Kick-off: enclosed belt-driven linear axis for a rental fleet

A rental firm hires out gantries and machine loaders by the week. It needs their long horizontal axis: an enclosed belt-driven linear axis for its own servo motors. Units are refitted between hires by whoever is on shift. We expect 200 a year, made to order.

**Work**
- Stroke 2,150 mm, carrying 60 kg, lying flat.
- Peak thrust 1,100 N; at least 1.7 m/s.
- 192 mm of travel per turn of the belt pulley, as its motion programs assume.
- Return to a position within 0.1 mm either way.
- If control is lost at full speed, stop the loaded carriage at either end without damage, with the full stroke in use.

**Fit**
- Body 100 mm wide, for the firm's saddles. At most 3,000 mm long and 370 mm wide overall without motor; tool face at most 130 mm above the base.
- At most 45 kg without motor, for two people to lift.
- Bolted down along its length with M8 T-nuts for slot 8, in two rows 50 mm apart.
- Existing tool plates: twelve M6 in two rows 86 mm apart at 40 mm pitch, with a 6 mm dowel in the middle of each row.
- Motor: 750 W, 2.4 N·m rated, 7.2 N·m peak, 3,000 rpm; pilot 70 mm, four M5 on a 90 mm circle, shaft 19 mm.

**Surroundings and service**
- Indoors, behind machine guards, among chips and dust. Guide and belt closed to objects of 1 mm (IP4X). No washing.
- Belt change and tensioning with hand tools, the axis bolted down and its drive in place.
- Home and end-of-travel signals at 24 V DC, through one cable to the cabinet.

**Money**
Works cost at most €1,800 each, with no more than €20,000 of tooling in all. Processes and suppliers are open.

---

**One motor, one thrust, one speed**

The 192 mm a turn comes first. An 8 mm belt pitch gives 24 teeth; 5 and 10 mm pitches don't divide into 192. The pitch radius is 192 / 2π = 30.6 mm, so 1,100 N needs 34 N·m at the pulley.

The motor alone would give 7.2 / 0.0306 = 235 N, so it needs a reducer. With 95% efficiency, 4:1 gives about 900 N, which is too little. At 7:1 the speed is 3,000 / 7 × 0.192 / 60 = 1.37 m/s, which is too slow. 5:1 gives 34 N·m and 1.92 m/s. I buy a one-stage planetary of size 90, rated 50 N·m. Its 8 arc minutes of backlash are 0.07 mm at the belt, which is inside the 0.1 mm allowed for positioning.

I could put the pulley on the gearbox's own shaft. But then the belt's pull would load the gearbox bearings, and changing a gearbox would let the belt go. The pulley gets its own shaft and bearings, and a jaw coupling joins it to the gearbox. The coupling needs 34 × 1.2 for warmth × 1.4 for frequent starts = 57 N·m and has 60. An angle gearbox would make the axis narrower but costs more. The straight one brings it to 332 mm over the sensor box's screws, inside 370, so straight it is.

**A belt loop around its own rail**

With the guide on top of the belt loop, the heights add up: 80 mm to the belt's back, about 10 for a deck, 30 of guide and 20 of table make 140 mm. The limit is 130. So the rail goes inside the loop. The upper span runs over the guide blocks to the carriage, and the lower returns through a chamber under the rail. The tool face comes to 118 mm.

The body is a 6063-T6 extrusion, 2,580 mm long. One die gives the guide chamber, return chamber, T-slots and sensor grooves. I estimate it at 20 kg; the same section in steel would be near 60, past the limit on its own. Windows of 20 × 17 mm at both ends let T-nuts in while the ends are closed. The rail's seat is milled, with one edge as its datum. The body's top is milled in the same clamping, since its height as extruded varies too much for the small gap under the carriage.

The guide is a bought size 20 ball rail with two flanged blocks 84 mm apart. Thrust at the tool face acts 40 mm above the belt: 1,100 × 40 / 84 = 520 N on each block, besides half the 600 N payload. The rail needs 2,150 of stroke, 161.5 over the blocks, and 12 of overtravel plus 10 of buffer squeeze at each end: 2,355.5 mm. It is 2,360.

The carriage is milled from 6061-T6 billet. Its neck passes through the body's 46 mm slot, and its foot holds both blocks against one shoulder. The belt is open-ended polyurethane with steel cords, 30 mm wide. I preload each span to 1,100 N, so that neither goes slack at peak thrust; the tight span then sees up to 2,200 N. Each belt end lies in seven milled tooth gaps, 2,200 / 7 = 314 N a tooth, under a plain plate with four M4.

**The two pulleys**

The drive block is 6061-T6, milled from billet. A casting would save chips, but most of its faces would still have to be milled. A 6005 on the gearbox side is held between a shoulder and the housing's spigot; a 6004 on the far side floats. The pulley's load is at most 2,200 + 1,100 = 3,300 N, midway between bearings 72 mm apart, so the moment is 3,300 × 72 / 4 = 59 N·m. Counting only the 18.5 mm left beside the keyway, that is 96 MPa in the C45 shaft. For fatigue, the full 22 mm sees 57 MPa, or 142 with a factor of 2.5 for press fit and keyway; C45 stands about 250. The pulley is pressed on and keyed; the key alone would see 34,000 / 11 / (26 × 2.5) = 48 MPa. The shaft steps from 20 to 22 to 25 mm, so that no part is forced over another's seat.

The coupling housing is a short extruded waist between two milled flanges. A 32 mm slot along it reaches the coupling's screws.

The idler is sized for twice the tight span, 4,400 N. It runs on two 6003 bearings around a fixed 17 mm axle in a milled fork. Two M6 screws draw the fork toward a bridge on the body's end, each with 2,200 N, or 110 MPa. A third screw locks it.

**Closing a slot two metres long**

Bellows are the obvious cover. Folded to an eighth, they would take about 300 mm at each end and push the axis past 3,000 mm. A 0.2 mm strip of hard 301 stainless takes no length. Two magnetic strips hold its edges down. Inside the carriage it rises over two acetal guides of 80 mm radius, where bending costs 190,000 × 0.2 / 160 = 240 MPa, about half of what full-hard strip stands in repeated bending, near 500. An acetal ramp cap at each end holds a roller that lays the strip down again and a felt wiper that closes the gap above it.

Along the carriage's sides nothing but a narrow gap keeps chips from the slot. At 1.5 mm a 1 mm wire would pass, so table and ramp caps run 0.6 mm above the body's top. I allow 0.1 mm for the height of the guide blocks and 0.2 for the milling of body, carriage and caps: 0.6 + 0.1 + 0.2 = 0.9 mm at most, and 0.3 at least, so nothing rubs.

**Ends that open while the axis stays bolted down**

The fleet will change belts in place, so this shapes both ends. At the idler end, the end plate is only a cover. It hangs on the tension bridge by two M4 screws from above, hidden under the strip's clamp. With clamp and strip end lifted, it comes off and the tension screws are in front of you. At the drive end, the pulley pocket runs right through the block, with 7 mm over the teeth, so the belt is led round by hand behind a sheet cover. Block, coupling and gearbox stay where they are.

**Signals and leads**

Nothing electric moves. A slotted photo sensor in the near groove sees a flag on the carriage. Two normally closed inductive switches in the far groove see a steel vane. Each lead has its own M8 plug on a distribution box, and one M12 cable goes to the cabinet. The home sensor's lead crosses the drive block in a walled trough, away from the belt.

**Assembly**

Magnets and rail go into the body first, then the idler-end stop. The carriage, its blocks squared on a setting rail, runs on from the drive end, and the second stop follows. The sensors' nuts slide into their grooves while the ends are open; then the finished drive block is dowelled and screwed on. The idler goes in with its fork, and the belt is threaded with both ends open and clamped. Bridge, tension, end plate and pulley cover follow, then strip, ramps and cover, then sensors, and last the housing, coupling and gearbox. The gearbox screws lie in line with the motor adapter and need an angled key.

**What holds and what doesn't**

- Stroke, pulley feed, body width, payload: met, 2,150 mm, 192 mm, 100 mm, 60 kg. Payload and thrust put 300 + 520 = 820 N on a guide block rated for 17 kN.
- Speed: met, 1.92 m/s for the 1.7 asked.
- Thrust: to be tested. The sum gives 1,119 N at the belt, and the friction of guide and seal comes off that. If it exceeds 19 N, the axis needs a gearbox of 97% efficiency, which gives 1,143 N. Above 43 N even that falls short, and the firm would have to agree to a motor with more than its 7.2 N·m peak.
- Return within 0.1 mm: to be tested. Gearbox play takes 0.07 mm when approaching from both sides; belt stretch and coupling twist under friction add to it and are still to be worked out.
- Loss of control at full speed: missed with the full stroke in use. Two buffers take 40 J at 8 kN. The drive, braking at 1,100 N from the limit switch over 19 mm, takes 21 J. Together that stops 63 kg, load and carriage, from 1.4 m/s; with the drive dead, the buffers alone stop it only from 1.1 m/s. From 1.92 m/s the drive needs 116 J / 1,100 N = 105 mm. With these buffers the user must slide each switch inward by 110 mm, which leaves 1,930 mm. Before release, shock absorbers must replace the buffers and take the whole 116 J at each end, plus the energy of the spinning motor and the push of a drive that has run away, within the 8 kN on the stops. They cost more and lengthen the axis, for which 3,000 − 2,693 = 307 mm are free.
- Length, width, height: met, 2,693, 332 and 118 mm, with 3,000, 370 and 130 allowed.
- Mass: met by estimate, 39 kg of at most 45; to be weighed.
- Mounting, tool plates, motor face: met. Two slots for M8 nuts lie 50 mm apart; twelve M6 at 40 mm pitch stand in rows 86 mm apart, each with a 6 mm dowel hole in the middle; the adapter has pilot 70 and four M5 on 90, and the clamping hub inside it has bore 19.
- IP4X for guide and belt: to be tested with a 1 mm wire on the first unit, at the felt wipers too. The gap along each side of the carriage is 0.6 mm, and at most 0.9 over the whole stroke. The coupling's slot is open and relies on the machine's guards.
- Belt service in place: to be tested on the first unit; the layout allows it.
- Signals: met, 24 V through one cable.
- Cost: not costed. Quotes for 200 a year must show at most €1,800 each and €20,000 of tooling before release, shock absorbers included. Bought gearbox, coupling, rail and pulleys serve it. So do only two extrusion dies, and milling in place of casting and moulding.

The shock absorbers aren't in the model yet: it still has the buffers.

design.py (build123d, millimetres) builds the pieces and their assembly, and ends with product, the parts list, where each made piece names the folder of its shop programs. Its other words: bodies: what moves as one, the first standing still; joins: how the copies of a body hold; joints: a tree, each at 0 in the pose drawn; stops: copies that meet at the end of a range; couples: gears, screws, belts and cables; cables: drawn only; order: each copy with the way it comes from, and how far; show: about six seconds of the product at work; stands: false if it is held, hung or bolted down; mounted: what a wall, door or bench holds; bends: pressed aside as the other moves; in_place: wound, tied or threaded where it sits; carries: the load of its use; yearly: how many are made in a year; spec: the ratings, loads, sizes and flows of such a product; tools: tool points with their payload; unit: two parts of one bought reducer or screw. Part 1 of 3:

FILE: design.py
"""Enclosed toothed-belt axis, size 100: 192 mm a turn, stroke 2150, side drive through a size 90 planetary gearbox."""
import math

from build123d import *


# ---- Body: x runs from the idler end to the drive end, the gearbox stands on the -y side
WIDTH, HEIGHT, TOP_BEVEL = 100, 95, 4
SIDE = WIDTH / 2
END_PLATE_T = 12
PROFILE_X, PROFILE_L = END_PLATE_T, 2580
BLOCK_X, BLOCK_L, BLOCK_BEVEL = PROFILE_X + PROFILE_L, 98, 2
DRIVE_X, IDLER_X, AXIS_Z = BLOCK_X + BLOCK_L / 2, 65, HEIGHT / 2
HOME_X, STROKE, OVERTRAVEL = 2417, 2150, 12
LEAD_IN, EDGE = 0.5, 0.3  # chamfers of bores and spigots; of rings and dowel holes
SLIP = 0.04  # play of spigots, and of rings that slide onto a shaft

# ---- Profile section
SLOT_MOUTH, SLOT_LIP, SLOT_W = 8.2, 3.5, 17  # T-slots for slot-8 nuts, M8
SIDE_SLOT_Z, SIDE_SLOT_DEPTH = 16, 11
BASE_SLOT_Y, BASE_SLOT_DEPTH = 25, 10.5  # with nut windows at both ends like the side slots
NUT_WINDOW_L, NUT_WINDOW_R = 20, 3  # round corners
GROOVE_Z, GROOVE_MOUTH, GROOVE_LIP, GROOVE_W, GROOVE_DEPTH = 79, 3.6, 1.8, 5.8, 5.6  # sensor groove for ISO 4032 M3 nuts
OPENING, LIP_Z = 46, 89  # slot under the sealing strip
RECESS_W, RECESS_Z = 65, 94.5
MAGNET_Y, MAGNET_W, MAGNET_T, MAGNET_GROOVE = 27, 4, 2, 4.4
INNER_Y, FLOOR_Z, WALL = 36, 29, 2.5  # guide chamber
DECK_Y, DECK_Z, SEAT_Z, SEAT_PLAY = 20, 35, 33, 0.4  # rail seat; its +y edge is the datum
RETURN_Y, RETURN_Z = 21, (13, 23.5)  # chamber of the belt's lower span
IDLER_BAY_L, IDLER_BAY_R = 94, 8.5  # the deck is cut away for the idler
PORTS = [(s * y, z) for y, z in ((30, 19), (33, 87)) for s in (-1, 1)]  # M6 screw ports (y, z)
LOWER_PORTS, PORT_DEPTH = PORTS[:2], 16  # all four are tapped at the drive end, the lower two at the idler end
DOWELS, DOWEL_D, DOWEL_L, DOWEL_HOLE = [(-43, 88), (43, 88)], 5, 12, 6.5  # at the drive end
DOWEL_PRESS, DOWEL_SLIP = 4.98, 5.1  # holes in the profile; in the drive block

# ---- Ball rail, size 20 (HGR20 with flanged HGW20CC blocks)
RAIL_W, RAIL_H, RAIL_PITCH, RAIL_SCREWS, RAIL_END, RAIL_GRIP = 20, 17.5, 60, 40, 10, 9
RAIL_L = (RAIL_SCREWS - 1) * RAIL_PITCH + 2 * RAIL_END
RAIL_X = HOME_X - STROKE / 2 - RAIL_L / 2
RAIL_HOLES = [RAIL_END + k * RAIL_PITCH for k in range(RAIL_SCREWS)]
GUIDE_L, GUIDE_W, GUIDE_H, GUIDE_FLANGE, GUIDE_X = 77.5, 63, 30, 10, 42
GUIDE_PORT, GUIDE_PORT_D = 30.25, 1.5  # the block's own top grease port, on the centre line of each end cap
SEAL_BORE, SEAL_CORD, SEAL_SQUEEZED = 4.5, 1.5, 1.2  # the port's O-ring
GUIDE_HOLES = [(x, y) for x in (-20, 20) for y in (-26.5, 26.5)]

# ---- Belt and pulleys, HTD 8M
BELT_PITCH, TEETH, BELT_W, BELT_BACK, TOOTH_H, TOOTH_R = 8, 24, 30, 2.2, 3.4, 2.45
LEAD = BELT_PITCH * TEETH
PULLEY_R, PULLEY_W = 29.87, 32  # 0.69 under the pitch circle
GAP_DEPTH, GAP_R, TIP_R = 3.6, 2.6, 0.8
FLANGE_D, FLANGE_T, FLANGE_FLARE = 66, 1.5, 3
PULLEY_HUB_D, HUB_Y = 48, 19  # the flanges are swaged onto the hub
LAND_Z = AXIS_Z + PULLEY_R
BACK_Z = LAND_Z + BELT_BACK

# ---- Drive shaft and block
DRIVE_BEARING = SHAFT_D, BORE_D, BEARING_W = 20, 42, 12  # 6004 on the far side; it floats in its bore
FIXED_BEARING = FIXED_D, FIXED_BORE, _ = 25, 47, BEARING_W  # 6005 on the gearbox side, between the block's shoulder and the housing's spigot
SEAT_D, FIXED_SEAT_D = SHAFT_D + 0.01, FIXED_D + 0.01  # m5, tight in the inner rings
PULLEY_BORE, PULLEY_SEAT_D = 22, 22.02  # H7/p6: the steel pulley is pressed on and keyed; 34 N m would put 48 MPa on the key alone
BEARING_Y, COLLAR_D = 30, 30
SHAFT_FAR, SHAFT_NEAR = BEARING_Y + BEARING_W - 0.5, 89
SPACER_L, SPACER_D, PULLEY_SPACER_D = BEARING_Y - HUB_Y, 27, 29
SPIGOT_L, COVER_SPIGOT_L = (SIDE - BEARING_Y - BEARING_W - end_float for end_float in (0.1, 0.3))  # neither can load the bearings
KEY_W, KEY_SUNK, KEYWAY_DEPTH = 6, 3.5, 2.8  # DIN 6885 A, 6 x 6
KEY_SEAT_W = 5.97  # P9
KEYS = PULLEY_KEY, COUPLING_KEY = (PULLEY_BORE, 0.5, 32), (SHAFT_D, 79, 16)  # seat, middle along the shaft, length
WASHER_D, WASHER_T = 25, 3
POCKET_Y, POCKET_Z, POCKET_R = 21, 37, 10.5  # open at both ends, with 7 over the teeth, so that the belt is led round the pulley by hand
HATCH_Y, HATCH_Z, HATCH_T, HATCH_EDGE = 23.5, 42, 1.5, 4.5  # the pulley cover, on the block's end face
HATCH_SCREWS = [(s * (HATCH_Y - HATCH_EDGE), AXIS_Z + t * (HATCH_Z - HATCH_EDGE)) for s in (-1, 1) for t in (-1, 1)]
BLOCK_SCREW_GRIP = 88
COVER_D, COVER_T, COVER_ROOM_D, COVER_ROOM_L, COVER_PCD = 58, 4, 36, 9, 50
TROUGH_Y, TROUGH_Z = (-45, 40), (5, 66)  # the home sensor's lead passes under the pulley pocket, behind a wall, and leaves on the far side
TROUGH_W, TROUGH_DEPTH = 6, 12

# ---- Idler
IDLER_BEARING = AXLE_D, IDLER_BORE, IDLER_BEARING_W = 17, 35, 10  # 6003
IDLER_RIB_D, IDLER_RIB_L, IDLER_SLEEVE_D = 30, 12, 22  # a rib parts the outer rings, a sleeve the inner ones
IDLER_SPACER_D, IDLER_SPACER_L, IDLER_SPACER_NOSE = 22, 6, 1
IDLER_SPACER_RIM = IDLER_BORE - 1  # shields the bearing, and keeps the spacer within 0.5 of the axis until the axle comes
FORK_Y, FORK_GAP_Y, FORK_H, FORK_BACK, FORK_BAR, FORK_NOSE, FORK_R = INNER_Y - 0.5, 22.2, 36, 42, 6, 18, 6.5  # the belt passes between bar and teeth
AXLE_L, AXLE_FLAT, AXLE_FLAT_W, AXLE_SCREW_Y = 70, 1, 7, 28
# The fork backs off 8 for fitting the belt, and draws it 2.8 from just taut to 1,100 N a span.
# The lock screw clears the end plate for 4.5 of that travel; moving the belt one tooth in a clamp is worth 4.
TENSION_Y, TENSION_DEPTH, HEAD_SUNK = 28, 26, 6.2
TENSION_SCREWS = [(-TENSION_Y, AXIS_Z), (TENSION_Y, AXIS_Z)]

# ---- Tension bridge: it bears on the profile's end and takes the idler's pull; the end plate covers it
BRIDGE_Y, BRIDGE_Z, BRIDGE_T, BRIDGE_R, BRIDGE_PLAY = 42, (8, 62), 9.5, 7, 0.15
BRIDGE_PILOT_L, BRIDGE_PILOT_TOP, BRIDGE_PILOT_R = 3, 56, 3  # its pilot enters the idler bay
BRIDGE_ROOM_L, BRIDGE_ROOM_R = BRIDGE_T + 0.3, 6.5
# The end plate's screws go in from above, under the strip's end and its clamp, so that the belt is tensioned with the axis bolted down
END_SCREWS, END_HEAD_SUNK, END_PLATE_SCREW_DEPTH = [(-5.5, y) for y in (-10, 10)], 5.5, 9.5  # (x, y) in the seat of the strip clamp

# ---- Coupling housing: an extruded waist between two flanges
INNER_FLANGE, OUTER_FLANGE, HOUSING_FLANGE_T, FLANGE_BEVEL = 80, 90, 15, 4
INNER_PCD, OUTER_PCD = 90, 100
WAIST, WAIST_L, WAIST_ARM, WAIST_BEVEL, WAIST_GUSSET = 70, 67, 42, 3, 2.5  # a cross, with a square step at each corner
WAIST_BORE, WAIST_PILOT_L = 58, 2
WAIST_SCREWS = [(x, y) for x in (-30, 30) for y in (-16, 16)]
WAIST_SCREW_GRIP = 6
INNER_FLANGE_BORE, OUTER_FLANGE_BORE = 40, 48
# The slot runs from flange to flange. It is open: like the carriage, it lies behind the guards of the user's machine.
WINDOW_W, WINDOW_R = 32, 6
WINDOW_LAND = 0.8  # its round corners end in a land
GEARBOX_Y = SIDE + 2 * HOUSING_FLANGE_T + WAIST_L
HUB_D, HUB_L, JAW_GAP, HUB_SCREW = 55, 20, 18, (20, 5, 7)  # jaw coupling of 60 N m, for 34 N m x 1.2 (warm) x 1.4 (frequent starts) = 57

# ---- Planetary gearbox, size 90; lengths run from its output flange toward the motor
GEARBOX_FLANGE_T, BARREL_D, BARREL_L, ADAPTER_L, ADAPTER_RIM, SCALLOP_L = 9, 89, 76, 26, 15, 18
GEARBOX_PILOT, GEARBOX_PILOT_L, OUTPUT_L, OUTPUT_KEY_L = 80, 3, 40, 22
MOTOR_PILOT, MOTOR_PILOT_L, MOTOR_PCD, MOTOR_SHAFT = 70, 5, 90, 19  # takes a 750 W servo of frame 80: pilot 70, four M5 on 90, shaft 19
MODULE, SUN_TEETH, PLANET_TEETH, RING_TEETH = 1, 18, 27, 72
RATIO, PLANET_ORBIT = 1 + RING_TEETH / SUN_TEETH, MODULE * (SUN_TEETH + PLANET_TEETH) / 2
PLANET_ANGLES, PLANET_PIN, MESH_AT, MESH_W = (0, 120, 240), 12, 46, 18
OUTPUT_BEARING, OUTPUT_BEARINGS_AT = (25, 52, 15), (2, 21)  # 6205
INPUT_BEARING, INPUT_BEARING_AT = (30, 55, 13), 72  # 6006

# ---- Carriage; heights are measured from the base, lengths from the carriage's middle
TABLE_L, TABLE_Z, TOOL_Z, LEDGE_Y = 228, 95.6, 118, 37  # table and ramp caps run 0.6 over the body's milled top, to keep out a 1 mm wire
TOOL_HOLES, TOOL_ROW, TOOL_DOWEL, TOOL_DEPTH = (-100, -60, -20, 20, 60, 100), 43, 6, 12  # M6, and 6 H7 in the middle
LID_T, LID_Z, LID_PLAY = 1.5, 114.5, 0.2
LID_SCREWS = [(x, y) for x in (-107, 107) for y in (-33.5, 33.5)]
CHANNEL_Y, CHANNEL_Z, HUMP_X, HUMP_Z = 30, 102.5, 30, 107  # way of the sealing strip
NECK_X, NECK_Y, CORNER_R, WAY_R = 50, 22, 4, 6.5
DATUM_Y, DATUM_H, DATUM_R = GUIDE_W / 2, 5, 10.5  # both blocks' reference edges bear on this shoulder, on the rail's datum side
FOOT_Y, FOOT_Z, GUIDE_SCREW_DEPTH = DATUM_Y + 3, SEAT_Z + GUIDE_H, 12
FOOT_TOP = BACK_Z - 0.1  # the clamps squeeze the belt by so much before they seat
LUG_X, LUG_Z = 84, 54  # the lugs meet the buffers
LANE_Y, LANE_Z = BELT_W / 2 + 0.5, LAND_Z - TOOTH_H - 0.5  # the belt's ends are laid from above into an open lane
CLAMP_TEETH, CLAMP_X, CLAMP_GAP_R, CLAMP_GAP_DEPTH, CLAMP_GAP_Y = 7, 80, 2.5, 3.5, LANE_Y - 0.25  # teeth in the lane's floor take the pull
CLAMP_GAPS = [CLAMP_X + BELT_PITCH * (k - CLAMP_TEETH // 2) for k in range(CLAMP_TEETH)]
NOSE_X = CLAMP_GAPS[-1] + 5  # the lane ends on a land, 0.55 short of the belt's next tooth
CLAMP_L, CLAMP_W, CLAMP_T = 58, OPENING - 1, 5  # a plain plate holds each end in its teeth
CLAMP_SCREWS, CLAMP_SCREW_DEPTH = [(x, y) for x in (-12, 12) for y in (-19, 19)], 8.5
GREASE_X, GREASE_Y, GREASE_Z, GREASE_LOW = GUIDE_X - GUIDE_PORT, (LANE_Y + NECK_Y) / 2, 102, 70  # in from the side, down the neck, across under the lane
GREASE_D, GREASE_OUTLET_D, GREASE_PLUG_DEPTH, GREASE_PLUG_SUNK = 3.3, 2.5, 5.3, 0.2
CAP_L, CAP_TOP, CAP_FLAT, CAP_NOSE, CAP_R = 30, 116.5, 5, 4.5, 3
TONGUE_L, TONGUE_Z, CAP_POCKET_L, CAP_POCKET_Y = 14, 108.5, 12, 29.5
WIPER_X, WIPER_L, WIPER_H, WIPER_T = 23, 64, 5, 4  # felt under each ramp's nose; the strip squeezes it by 0.2
WIPER_GROOVE, WIPER_Z = 3.6, RECESS_Z + WIPER_H  # the groove pinches it
ROLLER_D, ROLLER_L, PIN_D, PIN_L = 12, 58, 4, 70
SHOE_L, SHOE_W, SHOE_SCREW_X, SHOE_SCREW_Y, SHOE_SEAT = 18, 50, 7, 19, 2.5
SHOE_R = 2  # the strip guide's corners clear the round corners of its milled seat
FLAG_L, FLAG_T, FLAG_R, FLAG_TOP, FLAG_STEP, FLAG_TIP, FLAG_SCREW_X, FLAG_SCREW_Z = 60, 1.2, 1.2, 113, 99, 86, 26, 107
FLAG_SLOT_L = 7  # upright slots set the flag's depth in the home sensor

# ---- Sealing strip
STRIP_W, STRIP_T, STRIP_R, STRIP_SLOPE = 58, 0.2, 80, 11  # slack, the strip bows 3 above its guides and still clears the cover by 1.5
STRIP_CLAMP_L, STRIP_CLAMP_W, STRIP_CLAMP_T, STRIP_CLAMP_R = 68, 10, 3, 2.5
STRIP_SCREW_Y = 20  # flush screws
STRIP_CLAMPS = (PROFILE_X - STRIP_CLAMP_W / 2, BLOCK_X + STRIP_CLAMP_W / 2)
ROLLER_LIFT, STRIP_SET, STRIP_SLOT_L = 0.5, 1.5, 6.5  # room under the rollers; each end can be set by so much either way
ROLLER_X, ROLLER_Z = TABLE_L / 2 + PIN_D / 2, RECESS_Z + STRIP_T + ROLLER_LIFT + ROLLER_D / 2
ROLLER_ORBIT = STRIP_R - STRIP_T - ROLLER_D / 2
ARCH_X = ROLLER_X + math.sqrt(ROLLER_ORBIT**2 - (ROLLER_ORBIT - ROLLER_LIFT) ** 2)  # where the strip lands on its magnets
STRIP_RUN, STRIP_SAG = STRIP_R * math.sin(math.radians(STRIP_SLOPE)), STRIP_R * (1 - math.cos(math.radians(STRIP_SLOPE)))
CREST_Z = RECESS_Z + 2 * STRIP_SAG + (ARCH_X - HUMP_X - 2 * STRIP_RUN) * math.tan(math.radians(STRIP_SLOPE))

# ---- Stops
# Two buffers at each end take 40 J in 10 mm, at 8 kN. With the drive braking from the limit switch they stop 60 kg from 1.4 m/s.
BUFFER_D, BUFFER_L, BUFFER_STUD, BUFFER_Y, BUFFER_Z, BUFFER_FORCE = 20, 25, 9, 12.5, 62, 8000
STOP_T, STOP_FOOT, STOP_FOOT_Z, STOP_TOP, STOP_Y, STOP_R = 12, 40, 47, 72, 30, 2
STOP_KEY_X, STOP_KEY_D, STOP_KEY_Z, STOP_KEY_PLAY = 12, 18, 27, 0.1  # a spigot in the profile's deck takes the blow
STOP_SCREWS, STOP_SCREW_Z = [(31, -14.5), (31, 14.5)], 44
STOPS = ((HOME_X - STROKE - OVERTRAVEL - NOSE_X - BUFFER_L, 0), (HOME_X + OVERTRAVEL + NOSE_X + BUFFER_L, 180))  # place, turn

# ---- Sensors; all three slide in the outside grooves
# The limit switches stand 3 past the stroke's ends, and the user slides them inward by the braking distance:
# 110 for 60 kg at the full 1.92 m/s (117 J against 1,100 N). The vane then still covers them with the buffers squeezed.
LIMIT_L, LIMIT_W, LIMIT_H, LIMIT_NOSE, LIMIT_SCREWS, LIMIT_GRIP = 36, 10, 7, 5, (12, 24), 3.5  # on the far side
LIMIT_TRIP, LIMIT_GAP = 3, 1.5  # the assured range on steel is 3.2
VANE_L, VANE_STEP, VANE_TIP, VANE_SCREW_X, VANE_NOTCH_X, VANE_NOTCH_Y = 160, 95, 72, 72, 25, 3.6  # on the far side
LIMITS = (HOME_X - STROKE - VANE_L / 2 - LIMIT_TRIP, HOME_X + VANE_L / 2 + LIMIT_TRIP)
HOME_W, HOME_T, HOME_Z, HOME_FORK, HOME_EARS, HOME_EAR_D, HOME_EAR_T = 13.4, 6.4, (69.5, 91.5), (5, 9), 19, 7, 3
HOME_PLUG_Y, HOME_PLUG_Z, HOME_PLUG_L, HOME_SOCKET_DEPTH = -10, 74, 9, 4.5
BOX_X, BOX_L, BOX_W, BOX_H, BOX_SCREW_X, BOX_NUT, BOX_NUT_T = 2495, 110, 20, 24, 47, 15, 5  # distribution box on the far side's T-slot
SOCKETS, SPARE_SOCKET, SOCKET_D, SOCKET_DEPTH, PLUG_D, PLUG_L, TRUNK_L = (-27, -9, 27), 9, 8, 7, 10, 28, 14
LEAD_D, LEAD_R, KEEPER_X, KEEPER_L, KEEPER_WALL, KEEPER_BARB = 3, 10, 380, 1900, 0.6, 0.4

# ---- Metric screws: pitch, clearance hole, counterbore
PITCH = {3: 0.5, 4: 0.7, 5: 0.8, 6: 1}
CLEAR = {3: 3.4, 4: 4.5, 5: 5.5, 6: 6.6}
CBORE = {3: 6.5, 4: 8, 5: 9.5, 6: 11}
SUNK_HEAD = {3: 6.72}  # ISO 10642

ABOVE, BELOW = (Align.CENTER, Align.CENTER, Align.MIN), (Align.CENTER, Align.CENTER, Align.MAX)


# ---- Sketches and hole features
def outline(points):
    """A face inside the corners (x, y) or (x, y, radius)."""
    with BuildSketch() as sketch:
        with BuildLine():
            FilletPolyline(*[p[:2] for p in points], radius=[p[2] if len(p) > 2 else 0 for p in points], close=True)
        make_face()
    face = sketch.face()
    return face if face.normal_at().Z > 0 else -face


def mirrored(half):
    return half + [(-p[0], *p[1:]) for p in reversed(half)]


def oblong(x0, x1, y0, y1, r=0):
    return [(x0, y0, r), (x1, y0, r), (x1, y1, r), (x0, y1, r)]


def bevelled_square(size, bevel=FLANGE_BEVEL):
    a, b = size / 2, size / 2 - bevel
    return mirrored([(b, -a), (a, -b), (a, b), (b, a)])


def diagonal_holes(pcd):
    a = pcd / 2 * math.cos(math.radians(45))
    return [(a, a), (-a, a), (-a, -a), (a, -a)]


def facing(origin, normal):
    return Plane(origin, z_dir=normal)


def brick(x, y, z, mode=Mode.ADD):
    """A box between the limits x, y and z."""
    with Locations((min(x), min(y), min(z))):
        Box(abs(x[1] - x[0]), abs(y[1] - y[0]), abs(z[1] - z[0]), align=Align.MIN, mode=mode)


def disc(d, z0, z1, mode=Mode.ADD):
    with Locations((0, 0, z0)):
        Cylinder(d / 2, z1 - z0, align=ABOVE, mode=mode)


def drilled(d, depth):
    Cylinder(d / 2, depth, align=BELOW, mode=Mode.SUBTRACT)


def core_depth(size, depth):
    return depth + 2.5 * PITCH[size]


def tapped(size, depth):
    """A blind thread, with the tap drill's hole under it."""
    drilled(size, depth)
    drilled(size - PITCH[size], core_depth(size, depth))


def mouth(d, lead=LEAD_IN):
    """The lead-in of a bore."""
    Cone(d / 2, d / 2 + lead, lead, align=BELOW, mode=Mode.SUBTRACT)


def turned(profile):
    """Revolves (radius, z) corners about Z."""
    revolve(Plane.XZ * outline(profile), Axis.Z)


def sleeve(bore, d, length, edge=EDGE):
    a, b = bore / 2, d / 2
    return [(a + edge, 0), (b - edge, 0), (b, edge), (b, length - edge), (b - edge, length), (a + edge, length), (a, length - edge), (a, edge)]


# ---- Body
def t_slot(depth, mouth_w=SLOT_MOUTH, lip=SLOT_LIP, width=SLOT_W):
    """Corners (across, inward) of a T-slot."""
    half = [(-mouth_w / 2, 0), (-mouth_w / 2, lip), (-width / 2, lip), (-width / 2, depth)]
    return mirrored(half)


def profile_section(seat_stock=0.0):
    """The extrusion's outline and its hollows as (y, z, radius); the rail seat and the top are drawn with stock for milling in one clamping."""
    top = HEIGHT + seat_stock
    r = 0.4
    half = [(BASE_SLOT_Y + u, v, r) for u, v in t_slot(BASE_SLOT_DEPTH)] + [(SIDE, 0, 1)]
    half += [(SIDE - v, SIDE_SLOT_Z + u, r) for u, v in t_slot(SIDE_SLOT_DEPTH)]
    half += [(SIDE - v, GROOVE_Z + u, r) for u, v in t_slot(GROOVE_DEPTH, GROOVE_MOUTH, GROOVE_LIP, GROOVE_W)]
    half += [(SIDE, HEIGHT - TOP_BEVEL, 0), (SIDE - TOP_BEVEL - seat_stock, top, 0), (RECESS_W / 2, top, 0), (RECESS_W / 2, RECESS_Z, 0)]
    half += [(MAGNET_Y + s * MAGNET_GROOVE / 2, RECESS_Z - v, 0) for s, v in ((1, 0), (1, MAGNET_T), (-1, MAGNET_T), (-1, 0))]
    boss_y, boss_z = PORTS[-1][0] - 6, PORTS[-1][1] - 6
    half += [(OPENING / 2, RECESS_Z, r), (OPENING / 2, LIP_Z, 1), (boss_y, LIP_Z, 1), (boss_y, boss_z, 4), (INNER_Y, boss_z, 2), (INNER_Y, FLOOR_Z, r)]
    half += [(DECK_Y, FLOOR_Z, r), (DECK_Y, DECK_Z, r)]
    datum, free, floor = RAIL_W / 2 - seat_stock, -RAIL_W / 2 - SEAT_PLAY + seat_stock, SEAT_Z + seat_stock
    seat = [(datum, DECK_Z, 0), (datum, floor, 0), (free, floor, 0), (free, DECK_Z, 0)]
    outer = half + seat + [(-y, z, k) for y, z, k in reversed(half)]
    wall_low, wall_high = SIDE_SLOT_Z + SLOT_W / 2 + WALL, GROOVE_Z - GROOVE_W / 2 - WALL
    base_y = BASE_SLOT_Y - SLOT_W / 2 - WALL
    hollows = [oblong(-RETURN_Y, RETURN_Y, *RETURN_Z, 1), oblong(-base_y, base_y, WALL, BASE_SLOT_DEPTH, 2)]
    hollows += [oblong(*sorted((s * (INNER_Y + WALL), s * (SIDE - WALL))), wall_low, wall_high, 2) for s in (-1, 1)]
    return outer, hollows


def nut_window(end, middle):
    """Corners (x, across) of the window that admits T-nuts to the slot at middle; end is 0 or PROFILE_L."""
    return oblong(end - NUT_WINDOW_L, end + NUT_WINDOW_L, middle - SLOT_W / 2, middle + SLOT_W / 2, NUT_WINDOW_R)


SIDE_WINDOWS = [nut_window(end, SIDE_SLOT_Z) for end in (0, PROFILE_L)]
BASE_WINDOWS = [nut_window(end, s * BASE_SLOT_Y) for end in (0, PROFILE_L) for s in (-1, 1)]
NUT_WINDOW_DEPTH = SLOT_LIP + 1
PROFILE_ENDS = ((0, -1, LOWER_PORTS), (PROFILE_L, 1, PORTS))  # place, outward way, tapped ports
IDLER_BAY = oblong(-2 * IDLER_BAY_R, IDLER_BAY_L, -RETURN_Y, RETURN_Y, IDLER_BAY_R)
RAIL_TAPS = [(RAIL_X + x - PROFILE_X, 0) for x in RAIL_HOLES]
STOP_TAPS, STOP_KEYS = ([(at + x * math.cos(math.radians(turn)) - PROFILE_X, y) for at, turn in STOPS for x, y in places] for places in (STOP_SCREWS, [(STOP_KEY_X, 0)]))


def make_profile():
    outer, hollows = profile_section()
    with BuildPart() as profile:
        extrude(Plane.YZ * outline(outer), PROFILE_L)
        extrude([Plane.YZ * outline(h) for h in hollows], PROFILE_L, mode=Mode.SUBTRACT)
        with Locations(*[facing((PROFILE_L, y, z), (1, 0, 0)) for y, z in PORTS]):
            drilled(6 - PITCH[6], PROFILE_L)
        with Locations(*[facing((x, y, z), (way, 0, 0)) for x, way, ports in PROFILE_ENDS for y, z in ports]):
            drilled(6, PORT_DEPTH)
        with Locations(*[facing((PROFILE_L, y, z), (1, 0, 0)) for y, z in DOWELS]):
            drilled(DOWEL_PRESS, DOWEL_HOLE)
        extrude([Plane.XZ.offset(y) * outline(w) for w in SIDE_WINDOWS for y in (SIDE - NUT_WINDOW_DEPTH, -SIDE)], NUT_WINDOW_DEPTH, mode=Mode.SUBTRACT)
        extrude([outline(w) for w in BASE_WINDOWS], NUT_WINDOW_DEPTH, mode=Mode.SUBTRACT)
        extrude(Plane.XY.offset(DECK_Z) * outline(IDLER_BAY), RETURN_Z[1] - 1 - DECK_Z, mode=Mode.SUBTRACT)
        with Locations(*[(x, y, DECK_Z) for x, y in RAIL_TAPS]):
            drilled(5, DECK_Z - RETURN_Z[1])
        with Locations(*[(x, y, DECK_Z) for x, y in STOP_TAPS]):
            drilled(6, DECK_Z - RETURN_Z[1])
        with Locations(*[(x, y, SEAT_Z) for x, y in STOP_KEYS]):
            drilled(STOP_KEY_D + STOP_KEY_PLAY, SEAT_Z - STOP_KEY_Z + LEAD_IN)
    return profile.part


def body_face(bevel):
    return mirrored([(SIDE, 0), (SIDE, HEIGHT - bevel), (SIDE - bevel, HEIGHT)])


CLAMP_SEAT_Y = STRIP_CLAMP_L / 2 + 0.2
STRIP_SCREW_DEPTH = 8.5
BRIDGE = oblong(-BRIDGE_Y, BRIDGE_Y, *BRIDGE_Z, BRIDGE_R)
BRIDGE_PILOT = oblong(BRIDGE_PLAY - RETURN_Y, RETURN_Y - BRIDGE_PLAY, RETURN_Z[0] + BRIDGE_PLAY, BRIDGE_PILOT_TOP, BRIDGE_PILOT_R)
BRIDGE_ROOM = oblong(-BRIDGE_Y - BRIDGE_PLAY, BRIDGE_Y + BRIDGE_PLAY, BRIDGE_Z[0] - 2 * BRIDGE_PLAY, BRIDGE_Z[1], BRIDGE_ROOM_R)


def make_end_plate():
    """Its inner face is x = 0."""
    with BuildPart() as plate:
        extrude(Plane.YZ * outline(body_face(TOP_BEVEL)), -END_PLATE_T)
        brick((-END_PLATE_T, 0), (-CLAMP_SEAT_Y, CLAMP_SEAT_Y), (RECESS_Z, HEIGHT), Mode.SUBTRACT)
        extrude(Plane.YZ * outline(BRIDGE_ROOM), -BRIDGE_ROOM_L, mode=Mode.SUBTRACT)
        with Locations(*[(x, y, RECESS_Z) for x, y in END_SCREWS]):
            CounterBoreHole(CLEAR[4] / 2, CBORE[4] / 2, END_HEAD_SUNK, RECESS_Z - BRIDGE_Z[1] + 1)
        with Locations(*[(-STRIP_CLAMP_W / 2, s * STRIP_SCREW_Y, RECESS_Z) for s in (-1, 1)]):
            tapped(3, STRIP_SCREW_DEPTH)
    return plate.part


def make_tension_bridge():
    """The face against the profile is x = 0."""
    with BuildPart() as bridge:
        extrude(Plane.YZ * outline(BRIDGE), -BRIDGE_T)
        extrude(Plane.YZ * outline(BRIDGE_PILOT), BRIDGE_PILOT_L)
        ends = bridge.faces().sort_by(Axis.X)
        chamfer(ends[0].edges() + ends[-1].edges(), LEAD_IN)
        with Locations(*[facing((-BRIDGE_T, y, z), (-1, 0, 0)) for y, z in LOWER_PORTS + TENSION_SCREWS]):
            CounterBoreHole(CLEAR[6] / 2, CBORE[6] / 2, HEAD_SUNK)
        with Locations(facing((-BRIDGE_T, 0, AXIS_Z), (-1, 0, 0))):  # lock screw
            Hole(6 / 2)
        with Locations(*[(x, y, BRIDGE_Z[1]) for x, y in END_SCREWS]):
            tapped(4, END_PLATE_SCREW_DEPTH)
    return bridge.part


def make_lead_keeper():  # on the far side
    """A soft cover strip over the long lead; its barbs catch behind the far groove's lips."""
    a, nose = GROOVE_MOUTH / 2, GROOVE_LIP + 2 * KEEPER_BARB
    half = [(a, 0), (a, GROOVE_LIP), (a + KEEPER_BARB, GROOVE_LIP), (a - KEEPER_WALL / 2, nose), (a - KEEPER_WALL, nose), (a - KEEPER_WALL, KEEPER_WALL)]
    with BuildPart() as keeper:
        extrude(Plane.YZ * outline([(-inward, across) for across, inward in mirrored(half)]), KEEPER_L)
    return keeper.part


def make_magnet_strip():
    with BuildPart() as strip:
        Box(PROFILE_L, MAGNET_W, MAGNET_T, align=(Align.MIN, Align.CENTER, Align.MAX))
    return strip.part


# ---- Guide
def rail_section(play=0.0):
    a, b = RAIL_W / 2 + play, RAIL_W / 2 - 2.5 + play
    return mirrored([(a, 0), (a, 5), (b, 7.5), (b, 10.5 - play), (a, 13 - play), (a, RAIL_H - 2 + play), (a - 2, RAIL_H + play)])


def make_rail():
    with BuildPart() as rail:
        extrude(Plane.YZ * outline(rail_section()), RAIL_L)
        chamfer(rail.faces().filter_by(Axis.X).edges(), LEAD_IN)
        with Locations(*[(x, 0, RAIL_H) for x in RAIL_HOLES]):
            CounterBoreHole(3, CBORE[5] / 2, RAIL_H - RAIL_GRIP, RAIL_H)
    return rail.part


def make_guide_block():
    """The origin lies on the rail's underside."""
    steel, body = 50.5 / 2, 44 / 2
    with BuildPart() as block:
        brick((-steel, steel), (-body, body), (4.6, GUIDE_H))
        brick((-steel, steel), (-GUIDE_W / 2, GUIDE_W / 2), (GUIDE_H - GUIDE_FLANGE, GUIDE_H))
        brick((-GUIDE_L / 2, GUIDE_L / 2), (0.5 - body, body - 0.5), (5, GUIDE_H - 0.3))  # ball returns and wipers
        extrude(Plane.YZ * outline(rail_section(0.04)), GUIDE_L, both=True, mode=Mode.SUBTRACT)
        with Locations((-GUIDE_PORT, 0, GUIDE_H), (GUIDE_PORT, 0, GUIDE_H)):
            drilled(SEAL_BORE + 2 * SEAL_CORD + 0.1, SEAL_SQUEEZED)
            drilled(GUIDE_PORT_D, 6)
        with Locations(*GUIDE_HOLES):
            Hole(5.3 / 2)
    return block.part


def make_grease_seal():
    with BuildPart() as seal:
        Torus((SEAL_BORE + SEAL_CORD) / 2, SEAL_CORD / 2)
    return seal.part


STOP_SIDE = [(-STOP_T, DECK_Z), (STOP_FOOT, DECK_Z), (STOP_FOOT, STOP_FOOT_Z), (0, STOP_FOOT_Z, STOP_R), (0, STOP_TOP), (-STOP_T, STOP_TOP)]
BUFFERS = [(-BUFFER_Y, BUFFER_Z), (BUFFER_Y, BUFFER_Z)]


def make_stop_bracket():
    """The buffers' seat is x = 0."""
    with BuildPart() as bracket:
        extrude(Plane.XZ * outline(STOP_SIDE), STOP_Y, both=True)
        with Locations((STOP_KEY_X, 0)):
            disc(STOP_KEY_D, STOP_KEY_Z, DECK_Z)
        chamfer(bracket.faces().sort_by(Axis.Z)[0].edges(), LEAD_IN)
        with Locations(*[(x, y, STOP_FOOT_Z) for x, y in STOP_SCREWS]):
            CounterBoreHole(CLEAR[6] / 2, CBORE[6] / 2, STOP_FOOT_Z - STOP_SCREW_Z)
        with Locations(*[facing((0, y, z), (1, 0, 0)) for y, z in BUFFERS]):
            drilled(6, STOP_T)
    return bracket.part


def make_buffer():
    with BuildPart() as buffer:
        turned([(0, -BUFFER_STUD), (3, -BUFFER_STUD), (3, 0), (BUFFER_D / 2, 0), (BUFFER_D / 2, BUFFER_L, 3), (0, BUFFER_L)])
    return buffer.part


# ---- Drive block
def trough():
    """Corners (y, z) of the way from the near sensor groove down, across, up, and out through the far side."""
    (near, far), (low, out), a, end = TROUGH_Y, TROUGH_Z, TROUGH_W / 2, 2.5
    wide, tight = LEAD_R + a, LEAD_R - a
    return [(near + a, GROOVE_Z + a, end), (near - a, GROOVE_Z + a, end), (near - a, low - a, wide), (far + a, low - a, wide), (far + a, out - a, tight),
            (SIDE + TROUGH_W, out - a, end), (SIDE + TROUGH_W, out + a, end), (far - a, out + a, wide), (far - a, low + a, tight), (near + a, low + a, tight)]


PULLEY_POCKET = oblong(-POCKET_Y, POCKET_Y, AXIS_Z - POCKET_Z, AXIS_Z + POCKET_Z, POCKET_R)
BLOCK_CLAMP_SEAT = oblong(-BLOCK_L / 2 - 6, -BLOCK_L / 2 + STRIP_CLAMP_W + 0.2, -CLAMP_SEAT_Y, CLAMP_SEAT_Y, STRIP_CLAMP_R)
HOUSING_SCREW_DEPTH, COVER_SCREW_DEPTH, HATCH_SCREW_DEPTH = 12, 9.5, 8


def make_drive_block():
    """The pulley's axis is x = 0."""
    front = Plane.YZ.offset(-BLOCK_L / 2)
    with BuildPart() as block:
        extrude(front * outline(body_face(BLOCK_BEVEL)), BLOCK_L)
        for corners, depth in ((PULLEY_POCKET, BLOCK_L), (trough(), TROUGH_DEPTH)):
            extrude(front * outline(corners), depth, mode=Mode.SUBTRACT)
        extrude(Plane.XY.offset(RECESS_Z) * outline(BLOCK_CLAMP_SEAT), HEIGHT - RECESS_Z, mode=Mode.SUBTRACT)
        with Locations(facing((0, SIDE, AXIS_Z), (0, 1, 0))):
            drilled(BORE_D, WIDTH)  # H7 for the 6004
            mouth(BORE_D)
        with Locations(facing((0, -SIDE, AXIS_Z), (0, -1, 0))):
            drilled(FIXED_BORE, SIDE - BEARING_Y)  # H7 for the 6005, which stops on its floor
            mouth(FIXED_BORE)
        with Locations(*[facing((x, -SIDE, AXIS_Z + z), (0, -1, 0)) for x, z in diagonal_holes(INNER_PCD)]):
            tapped(6, HOUSING_SCREW_DEPTH)
        with Locations(*[facing((x, SIDE, AXIS_Z + z), (0, 1, 0)) for x, z in diagonal_holes(COVER_PCD)]):
            tapped(4, COVER_SCREW_DEPTH)
        with Locations(*[facing((BLOCK_L / 2, y, z), (1, 0, 0)) for y, z in HATCH_SCREWS]):
            tapped(3, HATCH_SCREW_DEPTH)
        with Locations(*[facing((BLOCK_L / 2, y, z), (1, 0, 0)) for y, z in PORTS]):
            CounterBoreHole(CLEAR[6] / 2, CBORE[6] / 2, BLOCK_L - BLOCK_SCREW_GRIP, BLOCK_L)
        with Locations(*[facing((-BLOCK_L / 2, y, z), (-1, 0, 0)) for y, z in DOWELS]):
            drilled(DOWEL_SLIP, DOWEL_HOLE)
            mouth(DOWEL_SLIP, EDGE)
        with Locations(*[((STRIP_CLAMP_W - BLOCK_L) / 2, s * STRIP_SCREW_Y, RECESS_Z) for s in (-1, 1)]):
            tapped(3, STRIP_SCREW_DEPTH)
    return block.part


HATCH = oblong(-HATCH_Y, HATCH_Y, AXIS_Z - HATCH_Z, AXIS_Z + HATCH_Z, 3)


def make_pulley_cover():
    with BuildPart() as cover:
        extrude(Plane.YZ * outline(HATCH), HATCH_T)
        with Locations(*[facing((HATCH_T, y, z), (1, 0, 0)) for y, z in HATCH_SCREWS]):
            Hole(CLEAR[3] / 2)
    return cover.part


def spigot(d, length):
    """Corners (radius, z) of a chamfered pilot under z = 0, a slip fit in the bore d."""
    r = (d - SLIP) / 2
    return [(r - LEAD_IN, -length), (r, LEAD_IN - length), (r, 0)]


BEARING_COVER = [(0, COVER_ROOM_L - COVER_SPIGOT_L), (COVER_ROOM_D / 2, COVER_ROOM_L - COVER_SPIGOT_L), (COVER_ROOM_D / 2, -COVER_SPIGOT_L), *spigot(BORE_D, COVER_SPIGOT_L),
                 (COVER_D / 2, 0), (COVER_D / 2, COVER_T - LEAD_IN), (COVER_D / 2 - LEAD_IN, COVER_T), (0, COVER_T)]


def make_bearing_cover():
    with BuildPart() as cover:
        turned(BEARING_COVER)
        with Locations(*diagonal_holes(COVER_PCD)):
            Hole(CLEAR[4] / 2)
    return cover.part


COLLAR_AT, COLLAR_END, END_SCREW_DEPTH = BEARING_Y + BEARING_W, SHAFT_NEAR - HUB_L, 16
# The seats (diameter, from, to) rise toward the collar, so that no part passes over another's; the steps stand 0.5 clear of the clamped stack.
SHAFT_SEATS = [(SEAT_D, -SHAFT_FAR, 0.5 - HUB_Y), (PULLEY_SEAT_D, 0.5 - HUB_Y, HUB_Y + 0.5), (FIXED_SEAT_D, HUB_Y + 0.5, COLLAR_AT)]


def shaft_steps(stock=0.0):
    """Corners (radius, z) from the far end up to the collar, each seat with its lead-in."""
    return [p for d, start, end in SHAFT_SEATS for p in ((d / 2 - LEAD_IN, start), (d / 2 + stock, start + 2 * (LEAD_IN + stock)), (d / 2 + stock, end))] + [(COLLAR_D / 2, COLLAR_AT)]


COUPLING_SEAT = [(COLLAR_D / 2, COLLAR_END), (SHAFT_D / 2, COLLAR_END), (SHAFT_D / 2, SHAFT_NEAR - 1), (SHAFT_D / 2 - 1, SHAFT_NEAR)]


def key_bar(seat, middle, length, width=KEY_W, mode=Mode.ADD):
    """A round-ended key on +y of a seat along Z, or its keyway."""
    with BuildSketch(Plane.XZ.offset(KEY_SUNK - seat / 2)) as plan:
        with Locations((0, middle)):
            SlotOverall(length, width, rotation=90)
    extrude(plan.sketch, -KEY_W, mode=mode)


def make_drive_shaft():
    """z = 0 in the pulley's middle, +z toward the coupling."""
    with BuildPart() as shaft:
        turned([(0, -SHAFT_FAR), *shaft_steps(), *COUPLING_SEAT, (0, SHAFT_NEAR)])
        for key in KEYS:
            key_bar(*key, KEY_SEAT_W, Mode.SUBTRACT)
        with Locations(facing((0, 0, -SHAFT_FAR), (0, 0, -1))):
            tapped(6, END_SCREW_DEPTH)
    return shaft.part


def make_key(size):
    with BuildPart() as key:
        key_bar(*size)
    return key.part


RINGS = {"drive spacer": (SEAT_D + SLIP, SPACER_D, SPACER_L), "pulley spacer": (FIXED_SEAT_D + SLIP, PULLEY_SPACER_D, SPACER_L),
         "end washer": (CLEAR[6], WASHER_D, WASHER_T), "strip roller": (PIN_D + 0.2, ROLLER_D, ROLLER_L),
         "idler sleeve": (AXLE_D + 0.2, IDLER_SLEEVE_D, IDLER_RIB_L)}  # bore, outside, length


def make_ring(name):
    with BuildPart() as ring:
        turned(sleeve(*RINGS[name]))
    return ring.part


def make_drive_spacer():
    return make_ring("drive spacer")


def make_end_washer():
    return make_ring("end washer")


def make_pulley_spacer():
    return make_ring("pulley spacer")


def make_idler_sleeve():
    return make_ring("idler sleeve")


def make_strip_roller():
    return make_ring("strip roller")


# ---- Pulleys and belt
def polar(r, degrees):
    return Vector(r * math.cos(math.radians(degrees)), r * math.sin(math.radians(degrees)))


def tooth_gap():
    """One HTD gap on +x, counter-clockwise: the points between tip arc, root arc and tip arc."""
    root, tip = PULLEY_R - GAP_DEPTH + GAP_R, PULLEY_R - TIP_R
    angle = math.degrees(math.acos((root**2 + tip**2 - (GAP_R + TIP_R) ** 2) / (2 * root * tip)))
    flank = polar(root, 0) + (polar(tip, angle) - polar(root, 0)) * (GAP_R / (GAP_R + TIP_R))
    return [polar(PULLEY_R, -angle), Vector(flank.X, -flank.Y), polar(PULLEY_R - GAP_DEPTH, 0), flank, polar(PULLEY_R, angle)]


def pulley_section():
    with BuildSketch() as section:
        with BuildLine():
            for k in range(TEETH):
                a, b, root, c, d = (p.rotate(Axis.Z, 360 / TEETH * k) for p in tooth_gap())
                RadiusArc(a, b, -TIP_R)
                ThreePointArc(b, root, c)
                RadiusArc(c, d, -TIP_R)
                RadiusArc(d, a.rotate(Axis.Z, 360 / TEETH), -PULLEY_R)
        make_face()
    return section.sketch


PULLEY_FACES = [facing((0, 0, s * HUB_Y), (0, 0, s)) for s in (-1, 1)]
PULLEY_FLANGE = [(0, 0), (FLANGE_D / 2 - FLANGE_FLARE, 0), (FLANGE_D / 2, LEAD_IN), (FLANGE_D / 2, FLANGE_T), (0, FLANGE_T)]


def flanged_wheel():
    """Teeth, flanges and hub, as both pulleys have them."""
    with BuildPart() as wheel:
        extrude(pulley_section(), PULLEY_W / 2, both=True)
        for s in (-1, 1):
            turned([(r, s * (PULLEY_W / 2 + z)) for r, z in PULLEY_FLANGE])
        disc(PULLEY_HUB_D, -HUB_Y, HUB_Y)
    return wheel.part


def make_drive_pulley():
    wheel = flanged_wheel()
    with BuildPart() as pulley:
        add(wheel)
        Hole(PULLEY_BORE / 2)
        brick((0, PULLEY_BORE / 2 + KEYWAY_DEPTH), (-KEY_W / 2, KEY_W / 2), (-HUB_Y, HUB_Y), Mode.SUBTRACT)
        with Locations(*PULLEY_FACES):
            mouth(PULLEY_BORE)
    return pulley.part


def make_idler_pulley():
    wheel = flanged_wheel()
    with BuildPart() as pulley:
        add(wheel)
        Hole(IDLER_RIB_D / 2)
        with Locations(*PULLEY_FACES):
            drilled(IDLER_BORE, HUB_Y - IDLER_RIB_L / 2)  # each 6003 sits against the rib
            mouth(IDLER_BORE)
    return pulley.part


def make_belt():
    """As it lies round both pulleys, its cut ends butting in the carriage's lane; the origin is the idler's axis."""
    span, half, side = int(DRIVE_X - IDLER_X), TEETH // 2, PULLEY_R - TOOTH_H + TOOTH_R
    # Each tooth's place: a centre, and the direction from it to the belt's back.
    teeth = [(Vector(x, 0), 90) for x in range(span, 0, -BELT_PITCH)] + [(Vector(0, 0), 90 + 360 / TEETH * k) for k in range(half)]
    teeth += [(Vector(x, 0), 270) for x in range(0, span, BELT_PITCH)] + [(Vector(span, 0), 270 + 360 / TEETH * k) for k in range(half)]
    shape = ((PULLEY_R, -TOOTH_R), (side, -TOOTH_R), (PULLEY_R - TOOTH_H, 0), (side, TOOTH_R), (PULLEY_R, TOOTH_R))
    points = [[centre + polar(out, angle) + polar(along, angle + 90) for out, along in shape] for centre, angle in teeth]
    edges = []
    for (a, b, tip, c, d), following in zip(points, points[1:] + points[:1]):
        edges += [Edge.make_line(a, b), Edge.make_three_point_arc(b, tip, c), Edge.make_line(c, d), Edge.make_line(d, following[0])]
    with BuildSketch() as back:
        with Locations((span / 2, 0)):
            SlotCenterToCenter(span, 2 * (PULLEY_R + BELT_BACK))
    with BuildPart() as belt:
        extrude(Plane.XZ.offset(-BELT_W / 2) * Face(back.wire(), [Wire(edges)]), BELT_W, dir=(0, -1, 0), clean=False)
    return belt.part


# ---- Idler
FORK_PLAN = oblong(-FORK_BACK, FORK_NOSE, -FORK_Y, FORK_Y, 2)
FORK_GAP = oblong(FORK_BAR - FORK_BACK, FORK_NOSE + 3 * FORK_R, -FORK_GAP_Y, FORK_GAP_Y, FORK_R)


def make_idler_fork():
    """The axle is x = 0; the fork slides on the profile's floor, between its walls."""
    with BuildPart() as fork:
        extrude(Plane.XY.offset(FLOOR_Z) * outline(FORK_PLAN), FORK_H)
        chamfer(fork.faces().sort_by(Axis.Z)[0].edges(), LEAD_IN)
        extrude(Plane.XY.offset(FLOOR_Z) * outline(FORK_GAP), FORK_H, mode=Mode.SUBTRACT)
        with Locations(facing((0, FORK_Y, AXIS_Z), (0, 1, 0))):
            drilled(AXLE_D, 2 * FORK_Y)
            mouth(AXLE_D)
        with Locations(*[facing((-FORK_BACK, y, z), (-1, 0, 0)) for y, z in TENSION_SCREWS]):
            tapped(6, TENSION_DEPTH)
        with Locations((0, AXLE_SCREW_Y, FLOOR_Z + FORK_H)):
            drilled(5, FLOOR_Z + FORK_H - AXIS_Z)
    return fork.part


IDLER_SPACER_END = [(IDLER_SPACER_D / 2 - LEAD_IN, 0), (IDLER_SPACER_D / 2, LEAD_IN), (IDLER_SPACER_D / 2, IDLER_SPACER_NOSE),
                    (IDLER_SPACER_RIM / 2 - EDGE, IDLER_SPACER_NOSE), (IDLER_SPACER_RIM / 2, IDLER_SPACER_NOSE + EDGE)]
IDLER_SPACER_BORE = AXLE_D + SLIP


def make_idler_spacer():
    """It goes in either way round; its nose touches the inner ring only."""
    half = [(IDLER_SPACER_BORE / 2, EDGE), (IDLER_SPACER_BORE / 2 + EDGE, 0), *IDLER_SPACER_END]
    with BuildPart() as spacer:
        turned(half + [(r, IDLER_SPACER_L - z) for r, z in reversed(half)])
    return spacer.part


AXLE_R = AXLE_D / 2 - 0.005
IDLER_AXLE = [(0, -AXLE_L / 2), (AXLE_R - 1, -AXLE_L / 2), (AXLE_R, 1 - AXLE_L / 2), (AXLE_R, AXLE_L / 2 - 1), (AXLE_R - 1, AXLE_L / 2), (0, AXLE_L / 2)]


def make_idler_axle():
    with BuildPart() as axle:
        turned(IDLER_AXLE)
        brick((-AXLE_D, AXLE_D), (AXLE_D / 2 - AXLE_FLAT, AXLE_D), (-AXLE_SCREW_Y - AXLE_FLAT_W / 2, -AXLE_SCREW_Y + AXLE_FLAT_W / 2), Mode.SUBTRACT)
    return axle.part


# ---- Coupling housing; +z points toward the gearbox, +y up
def pilot(d, length):
    turned([(0, -length), *spigot(d, length), (0, 0)])


def waist_pilot(z, way):
    revolve(Plane((0, 0, z), (1, 0, 0), (0, way, 0)) * outline([(0, -WAIST_PILOT_L), *spigot(WAIST_BORE, WAIST_PILOT_L), (0, 0)]), Axis.Z)


def make_inner_flange():
    with BuildPart() as flange:
        extrude(outline(bevelled_square(INNER_FLANGE)), HOUSING_FLANGE_T)
        pilot(FIXED_BORE, SPIGOT_L)  # holds the fixed bearing's outer ring
        waist_pilot(HOUSING_FLANGE_T, 1)
        Hole(INNER_FLANGE_BORE / 2)
        with Locations(*diagonal_holes(INNER_PCD)):
            Hole(CLEAR[6] / 2)
        with Locations(*[facing((x, y, 0), (0, 0, -1)) for x, y in WAIST_SCREWS]):
            CounterBoreHole(CLEAR[5] / 2, CBORE[5] / 2, HOUSING_FLANGE_T - WAIST_SCREW_GRIP)
    return flange.part

def make_outer_flange():
    """The gearbox's seat is z = 0."""
    with BuildPart() as flange:
        extrude(outline(bevelled_square(OUTER_FLANGE)), -HOUSING_FLANGE_T)
        waist_pilot(-HOUSING_FLANGE_T, -1)
        Hole(OUTER_FLANGE_BORE / 2)
        drilled(GEARBOX_PILOT, GEARBOX_PILOT_L + LEAD_IN)  # 80 H7 for a size 90 gearbox
        mouth(GEARBOX_PILOT)
        with Locations(*diagonal_holes(OUTER_PCD)):
            Hole(6 / 2)
        with Locations(*WAIST_SCREWS):
            CounterBoreHole(CLEAR[5] / 2, CBORE[5] / 2, HOUSING_FLANGE_T - WAIST_SCREW_GRIP)
    return flange.part


def waist_section():
    a, b, c, g = WAIST / 2, WAIST_ARM / 2, WAIST_BEVEL, WAIST_GUSSET
    quarter = [(a, b - c), (a - c, b), (b + g, b), (b, b + g), (b, a - c), (b - c, a)]
    return mirrored([(x, -y) for x, y in reversed(quarter)] + quarter)


WINDOW = oblong(-WINDOW_W / 2, WINDOW_W / 2, WINDOW_LAND, WAIST_L - WINDOW_LAND, WINDOW_R)
WINDOW_THROAT = oblong(WINDOW_R - WINDOW_W / 2, WINDOW_W / 2 - WINDOW_R, -2 * WINDOW_R, WAIST_L + 2 * WINDOW_R, WINDOW_R)  # opens both ends
WAIST_SCREW_DEPTH = 12


def make_waist():
    with BuildPart() as waist:
        extrude(outline(waist_section()), WAIST_L)
        Hole(WAIST_BORE / 2)  # H7, centres both flanges
        with Locations(facing((0, 0, 0), (0, 0, -1)), facing((0, 0, WAIST_L), (0, 0, 1))):
            mouth(WAIST_BORE, EDGE)
        with Locations(*[facing((x, y, z), (0, 0, way)) for z, way in ((0, -1), (WAIST_L, 1)) for x, y in WAIST_SCREWS]):
            tapped(5, WAIST_SCREW_DEPTH)
        for corners in (WINDOW, WINDOW_THROAT):  # the slot reaches the coupling's screws
            extrude(Plane.XZ * outline(corners), -WAIST, mode=Mode.SUBTRACT)
    return waist.part


def sectors(r0, r1, width, angles):
    with BuildSketch() as sketch:
        for a in angles:
            with BuildLine():
                Line(polar(r0, a - width / 2), polar(r1, a - width / 2))
                ThreePointArc(*(polar(r1, a + k * width / 2) for k in (-1, 0, 1)))
                Line(polar(r1, a + width / 2), polar(r0, a + width / 2))
                ThreePointArc(*(polar(r0, a + k * width / 2) for k in (1, 0, -1)))
            make_face()
    return sketch.sketch


def make_coupling_hub():
    """The outer face is z = 0; the slit lies on +x."""
    x, seat, z = HUB_SCREW
    with BuildPart() as hub:
        disc(HUB_D, 0, HUB_L)
        extrude(Plane.XY.offset(HUB_L) * sectors(15, HUB_D / 2, 30, (0, 120, 240)), JAW_GAP - 2, dir=(0, 0, 1))
        disc(SHAFT_D, 0, HUB_L, Mode.SUBTRACT)
        brick((-KEY_W / 2, KEY_W / 2), (0, SHAFT_D / 2 + KEYWAY_DEPTH), (0, HUB_L), Mode.SUBTRACT)
        brick((0, HUB_D), (-0.75, 0.75), (0, 2 * z), Mode.SUBTRACT)
        brick((0, HUB_D), (-HUB_D, HUB_D), (2 * z, 2 * z + 1), Mode.SUBTRACT)
        with Locations(facing((x, HUB_D / 2, z), (0, 1, 0))):
            drilled(CBORE[6], HUB_D / 2 - seat)
            drilled(CLEAR[6], HUB_D / 2)
            drilled(6, HUB_D)
    return hub.part


def make_coupling_spider():
    with BuildPart() as spider:
        extrude(sectors(14, HUB_D / 2, 30, range(30, 360, 60)), JAW_GAP / 2, both=True)
        Cylinder(14.8, JAW_GAP)
        Hole(11)
    return spider.part


# ---- Gearbox, bought as one unit; +z points toward the motor
def gear_section(teeth, tip, root, backlash, turn=0.0):
    """Involute teeth of 20 degrees, one on +x before the turn; tip and root in modules from the pitch circle."""
    pitch, pressure = MODULE * teeth / 2, math.radians(20)
    base, involute = pitch * math.cos(pressure), lambda a: math.tan(a) - a
    half = lambda r: math.degrees((math.pi * MODULE / 2 - backlash) / (2 * pitch) + involute(pressure) - involute(math.acos(min(base / r, 1))))
    radii = (pitch - root * MODULE, pitch, pitch + tip * MODULE)
    edges = []
    for k in range(teeth):
        a = turn + 360 / teeth * k
        rise, fall = [polar(r, a - half(r)) for r in radii], [polar(r, a + half(r)) for r in reversed(radii)]
        edges += [Edge.make_three_point_arc(*rise), Edge.make_line(rise[-1], fall[0]), Edge.make_three_point_arc(*fall),
                  Edge.make_line(fall[-1], polar(radii[0], a + 360 / teeth - half(radii[0])))]
    return Face(Wire(edges))


ADAPTER_AT = GEARBOX_FLANGE_T + BARREL_L
MOTOR_AT = ADAPTER_AT + ADAPTER_L
CARRIER_AT = OUTPUT_BEARINGS_AT[1] + OUTPUT_BEARING[2]


def make_gearbox_case():
    with BuildPart() as case:
        extrude(outline(bevelled_square(OUTER_FLANGE)), GEARBOX_FLANGE_T)
        pilot(GEARBOX_PILOT, GEARBOX_PILOT_L)
        disc(BARREL_D, GEARBOX_FLANGE_T, ADAPTER_AT)
        with Locations(*diagonal_holes(OUTER_PCD)):
            Hole(CLEAR[6] / 2)
            disc(14, GEARBOX_FLANGE_T, GEARBOX_FLANGE_T + SCALLOP_L, Mode.SUBTRACT)  # room for the screw's head
        disc(OUTPUT_BEARING[0] + 0.5, -GEARBOX_PILOT_L, 0, Mode.SUBTRACT)  # shaft seal
        disc(OUTPUT_BEARING[1] - 8, 0, CARRIER_AT, Mode.SUBTRACT)
        for z in OUTPUT_BEARINGS_AT:  # the rib between them holds the carrier both ways
            disc(OUTPUT_BEARING[1], z, z + OUTPUT_BEARING[2], Mode.SUBTRACT)
        disc(76, CARRIER_AT, MESH_AT, Mode.SUBTRACT)
        extrude(Plane.XY.offset(MESH_AT) * gear_section(RING_TEETH, 1.25, 0.8, -0.1), MESH_W, dir=(0, 0, 1), mode=Mode.SUBTRACT)
        disc(76, MESH_AT + MESH_W, ADAPTER_AT, Mode.SUBTRACT)
    return case.part


def make_gearbox_adapter():
    floor = MOTOR_AT - MOTOR_PILOT_L
    with BuildPart() as adapter:
        extrude(Plane.XY.offset(ADAPTER_AT) * outline(bevelled_square(OUTER_FLANGE)), ADAPTER_L)
        corner = math.hypot(OUTER_FLANGE / 2, OUTER_FLANGE / 2 - FLANGE_BEVEL)
        revolve(Plane.XZ * outline([(BARREL_D / 2, ADAPTER_AT), (2 * corner - BARREL_D / 2, ADAPTER_AT), (2 * corner - BARREL_D / 2, MOTOR_AT + ADAPTER_L - 2 * ADAPTER_RIM)]), Axis.Z, mode=Mode.SUBTRACT)
        disc(76, INPUT_BEARING_AT, ADAPTER_AT)
        disc(INPUT_BEARING[1], INPUT_BEARING_AT, ADAPTER_AT, Mode.SUBTRACT)
        disc(48, ADAPTER_AT, floor - 2, Mode.SUBTRACT)
        Hole(MOTOR_SHAFT / 2 + 0.5)
        disc(MOTOR_PILOT, floor, MOTOR_AT, Mode.SUBTRACT)
        with Locations(*[(x, y, MOTOR_AT) for x, y in diagonal_holes(MOTOR_PCD)]):
            drilled(5, 12)
        with Locations(facing((OUTER_FLANGE / 2, 14.5, floor - 9), (1, 0, 0))):  # key hole for the clamping hub
            drilled(9, OUTER_FLANGE / 2 - 5)
    return adapter.part


def make_gearbox_carrier():
    with BuildPart() as carrier:
        turned([(0, -OUTPUT_L), (SHAFT_D / 2 - 1, -OUTPUT_L), (SHAFT_D / 2, 1 - OUTPUT_L), (SHAFT_D / 2, -4), (OUTPUT_BEARING[0] / 2, -4), (OUTPUT_BEARING[0] / 2, CARRIER_AT),
                (16, CARRIER_AT), (16, CARRIER_AT + 1), (34, CARRIER_AT + 1), (34, MESH_AT - 0.2), (0, MESH_AT - 0.2)])
        disc(OUTPUT_BEARING[0] + 5, OUTPUT_BEARINGS_AT[0] - 1.2, OUTPUT_BEARINGS_AT[0])  # retaining ring
        key_bar(SHAFT_D, 2.5 + OUTPUT_KEY_L / 2 - OUTPUT_L, OUTPUT_KEY_L)
        with Locations(*[polar(PLANET_ORBIT, a) for a in PLANET_ANGLES]):
            disc(PLANET_PIN - 0.06, MESH_AT - 1, MESH_AT + MESH_W + 1)
        with Locations(*[polar(25, a + 60) for a in PLANET_ANGLES]):
            disc(14, MESH_AT - 1, MESH_AT + MESH_W + 1)
        disc(68, MESH_AT + MESH_W + 0.2, MESH_AT + MESH_W + 5)
        disc(23, MESH_AT + MESH_W, MESH_AT + MESH_W + 5, Mode.SUBTRACT)
    return carrier.part


def make_gearbox_planet():
    with BuildPart() as planet:
        extrude(gear_section(PLANET_TEETH, 1, 1.25, 0.1), MESH_W, dir=(0, 0, 1))
        Hole(PLANET_PIN / 2)
    return planet.part


def make_gearbox_sun():
    top = MOTOR_AT - MOTOR_PILOT_L - 2.5
    with BuildPart() as sun:
        extrude(Plane.XY.offset(MESH_AT + 0.5) * gear_section(SUN_TEETH, 1, 1.25, 0.1), MESH_W, dir=(0, 0, 1))
        disc(15, MESH_AT + MESH_W, INPUT_BEARING_AT)
        disc(INPUT_BEARING[0], INPUT_BEARING_AT - 2, top)
        disc(44, top - 13, top)  # clamping hub
        disc(MOTOR_SHAFT, MOTOR_AT - 37, top, Mode.SUBTRACT)
        brick((0, 22), (-0.75, 0.75), (top - 13, top), Mode.SUBTRACT)
    return sun.part
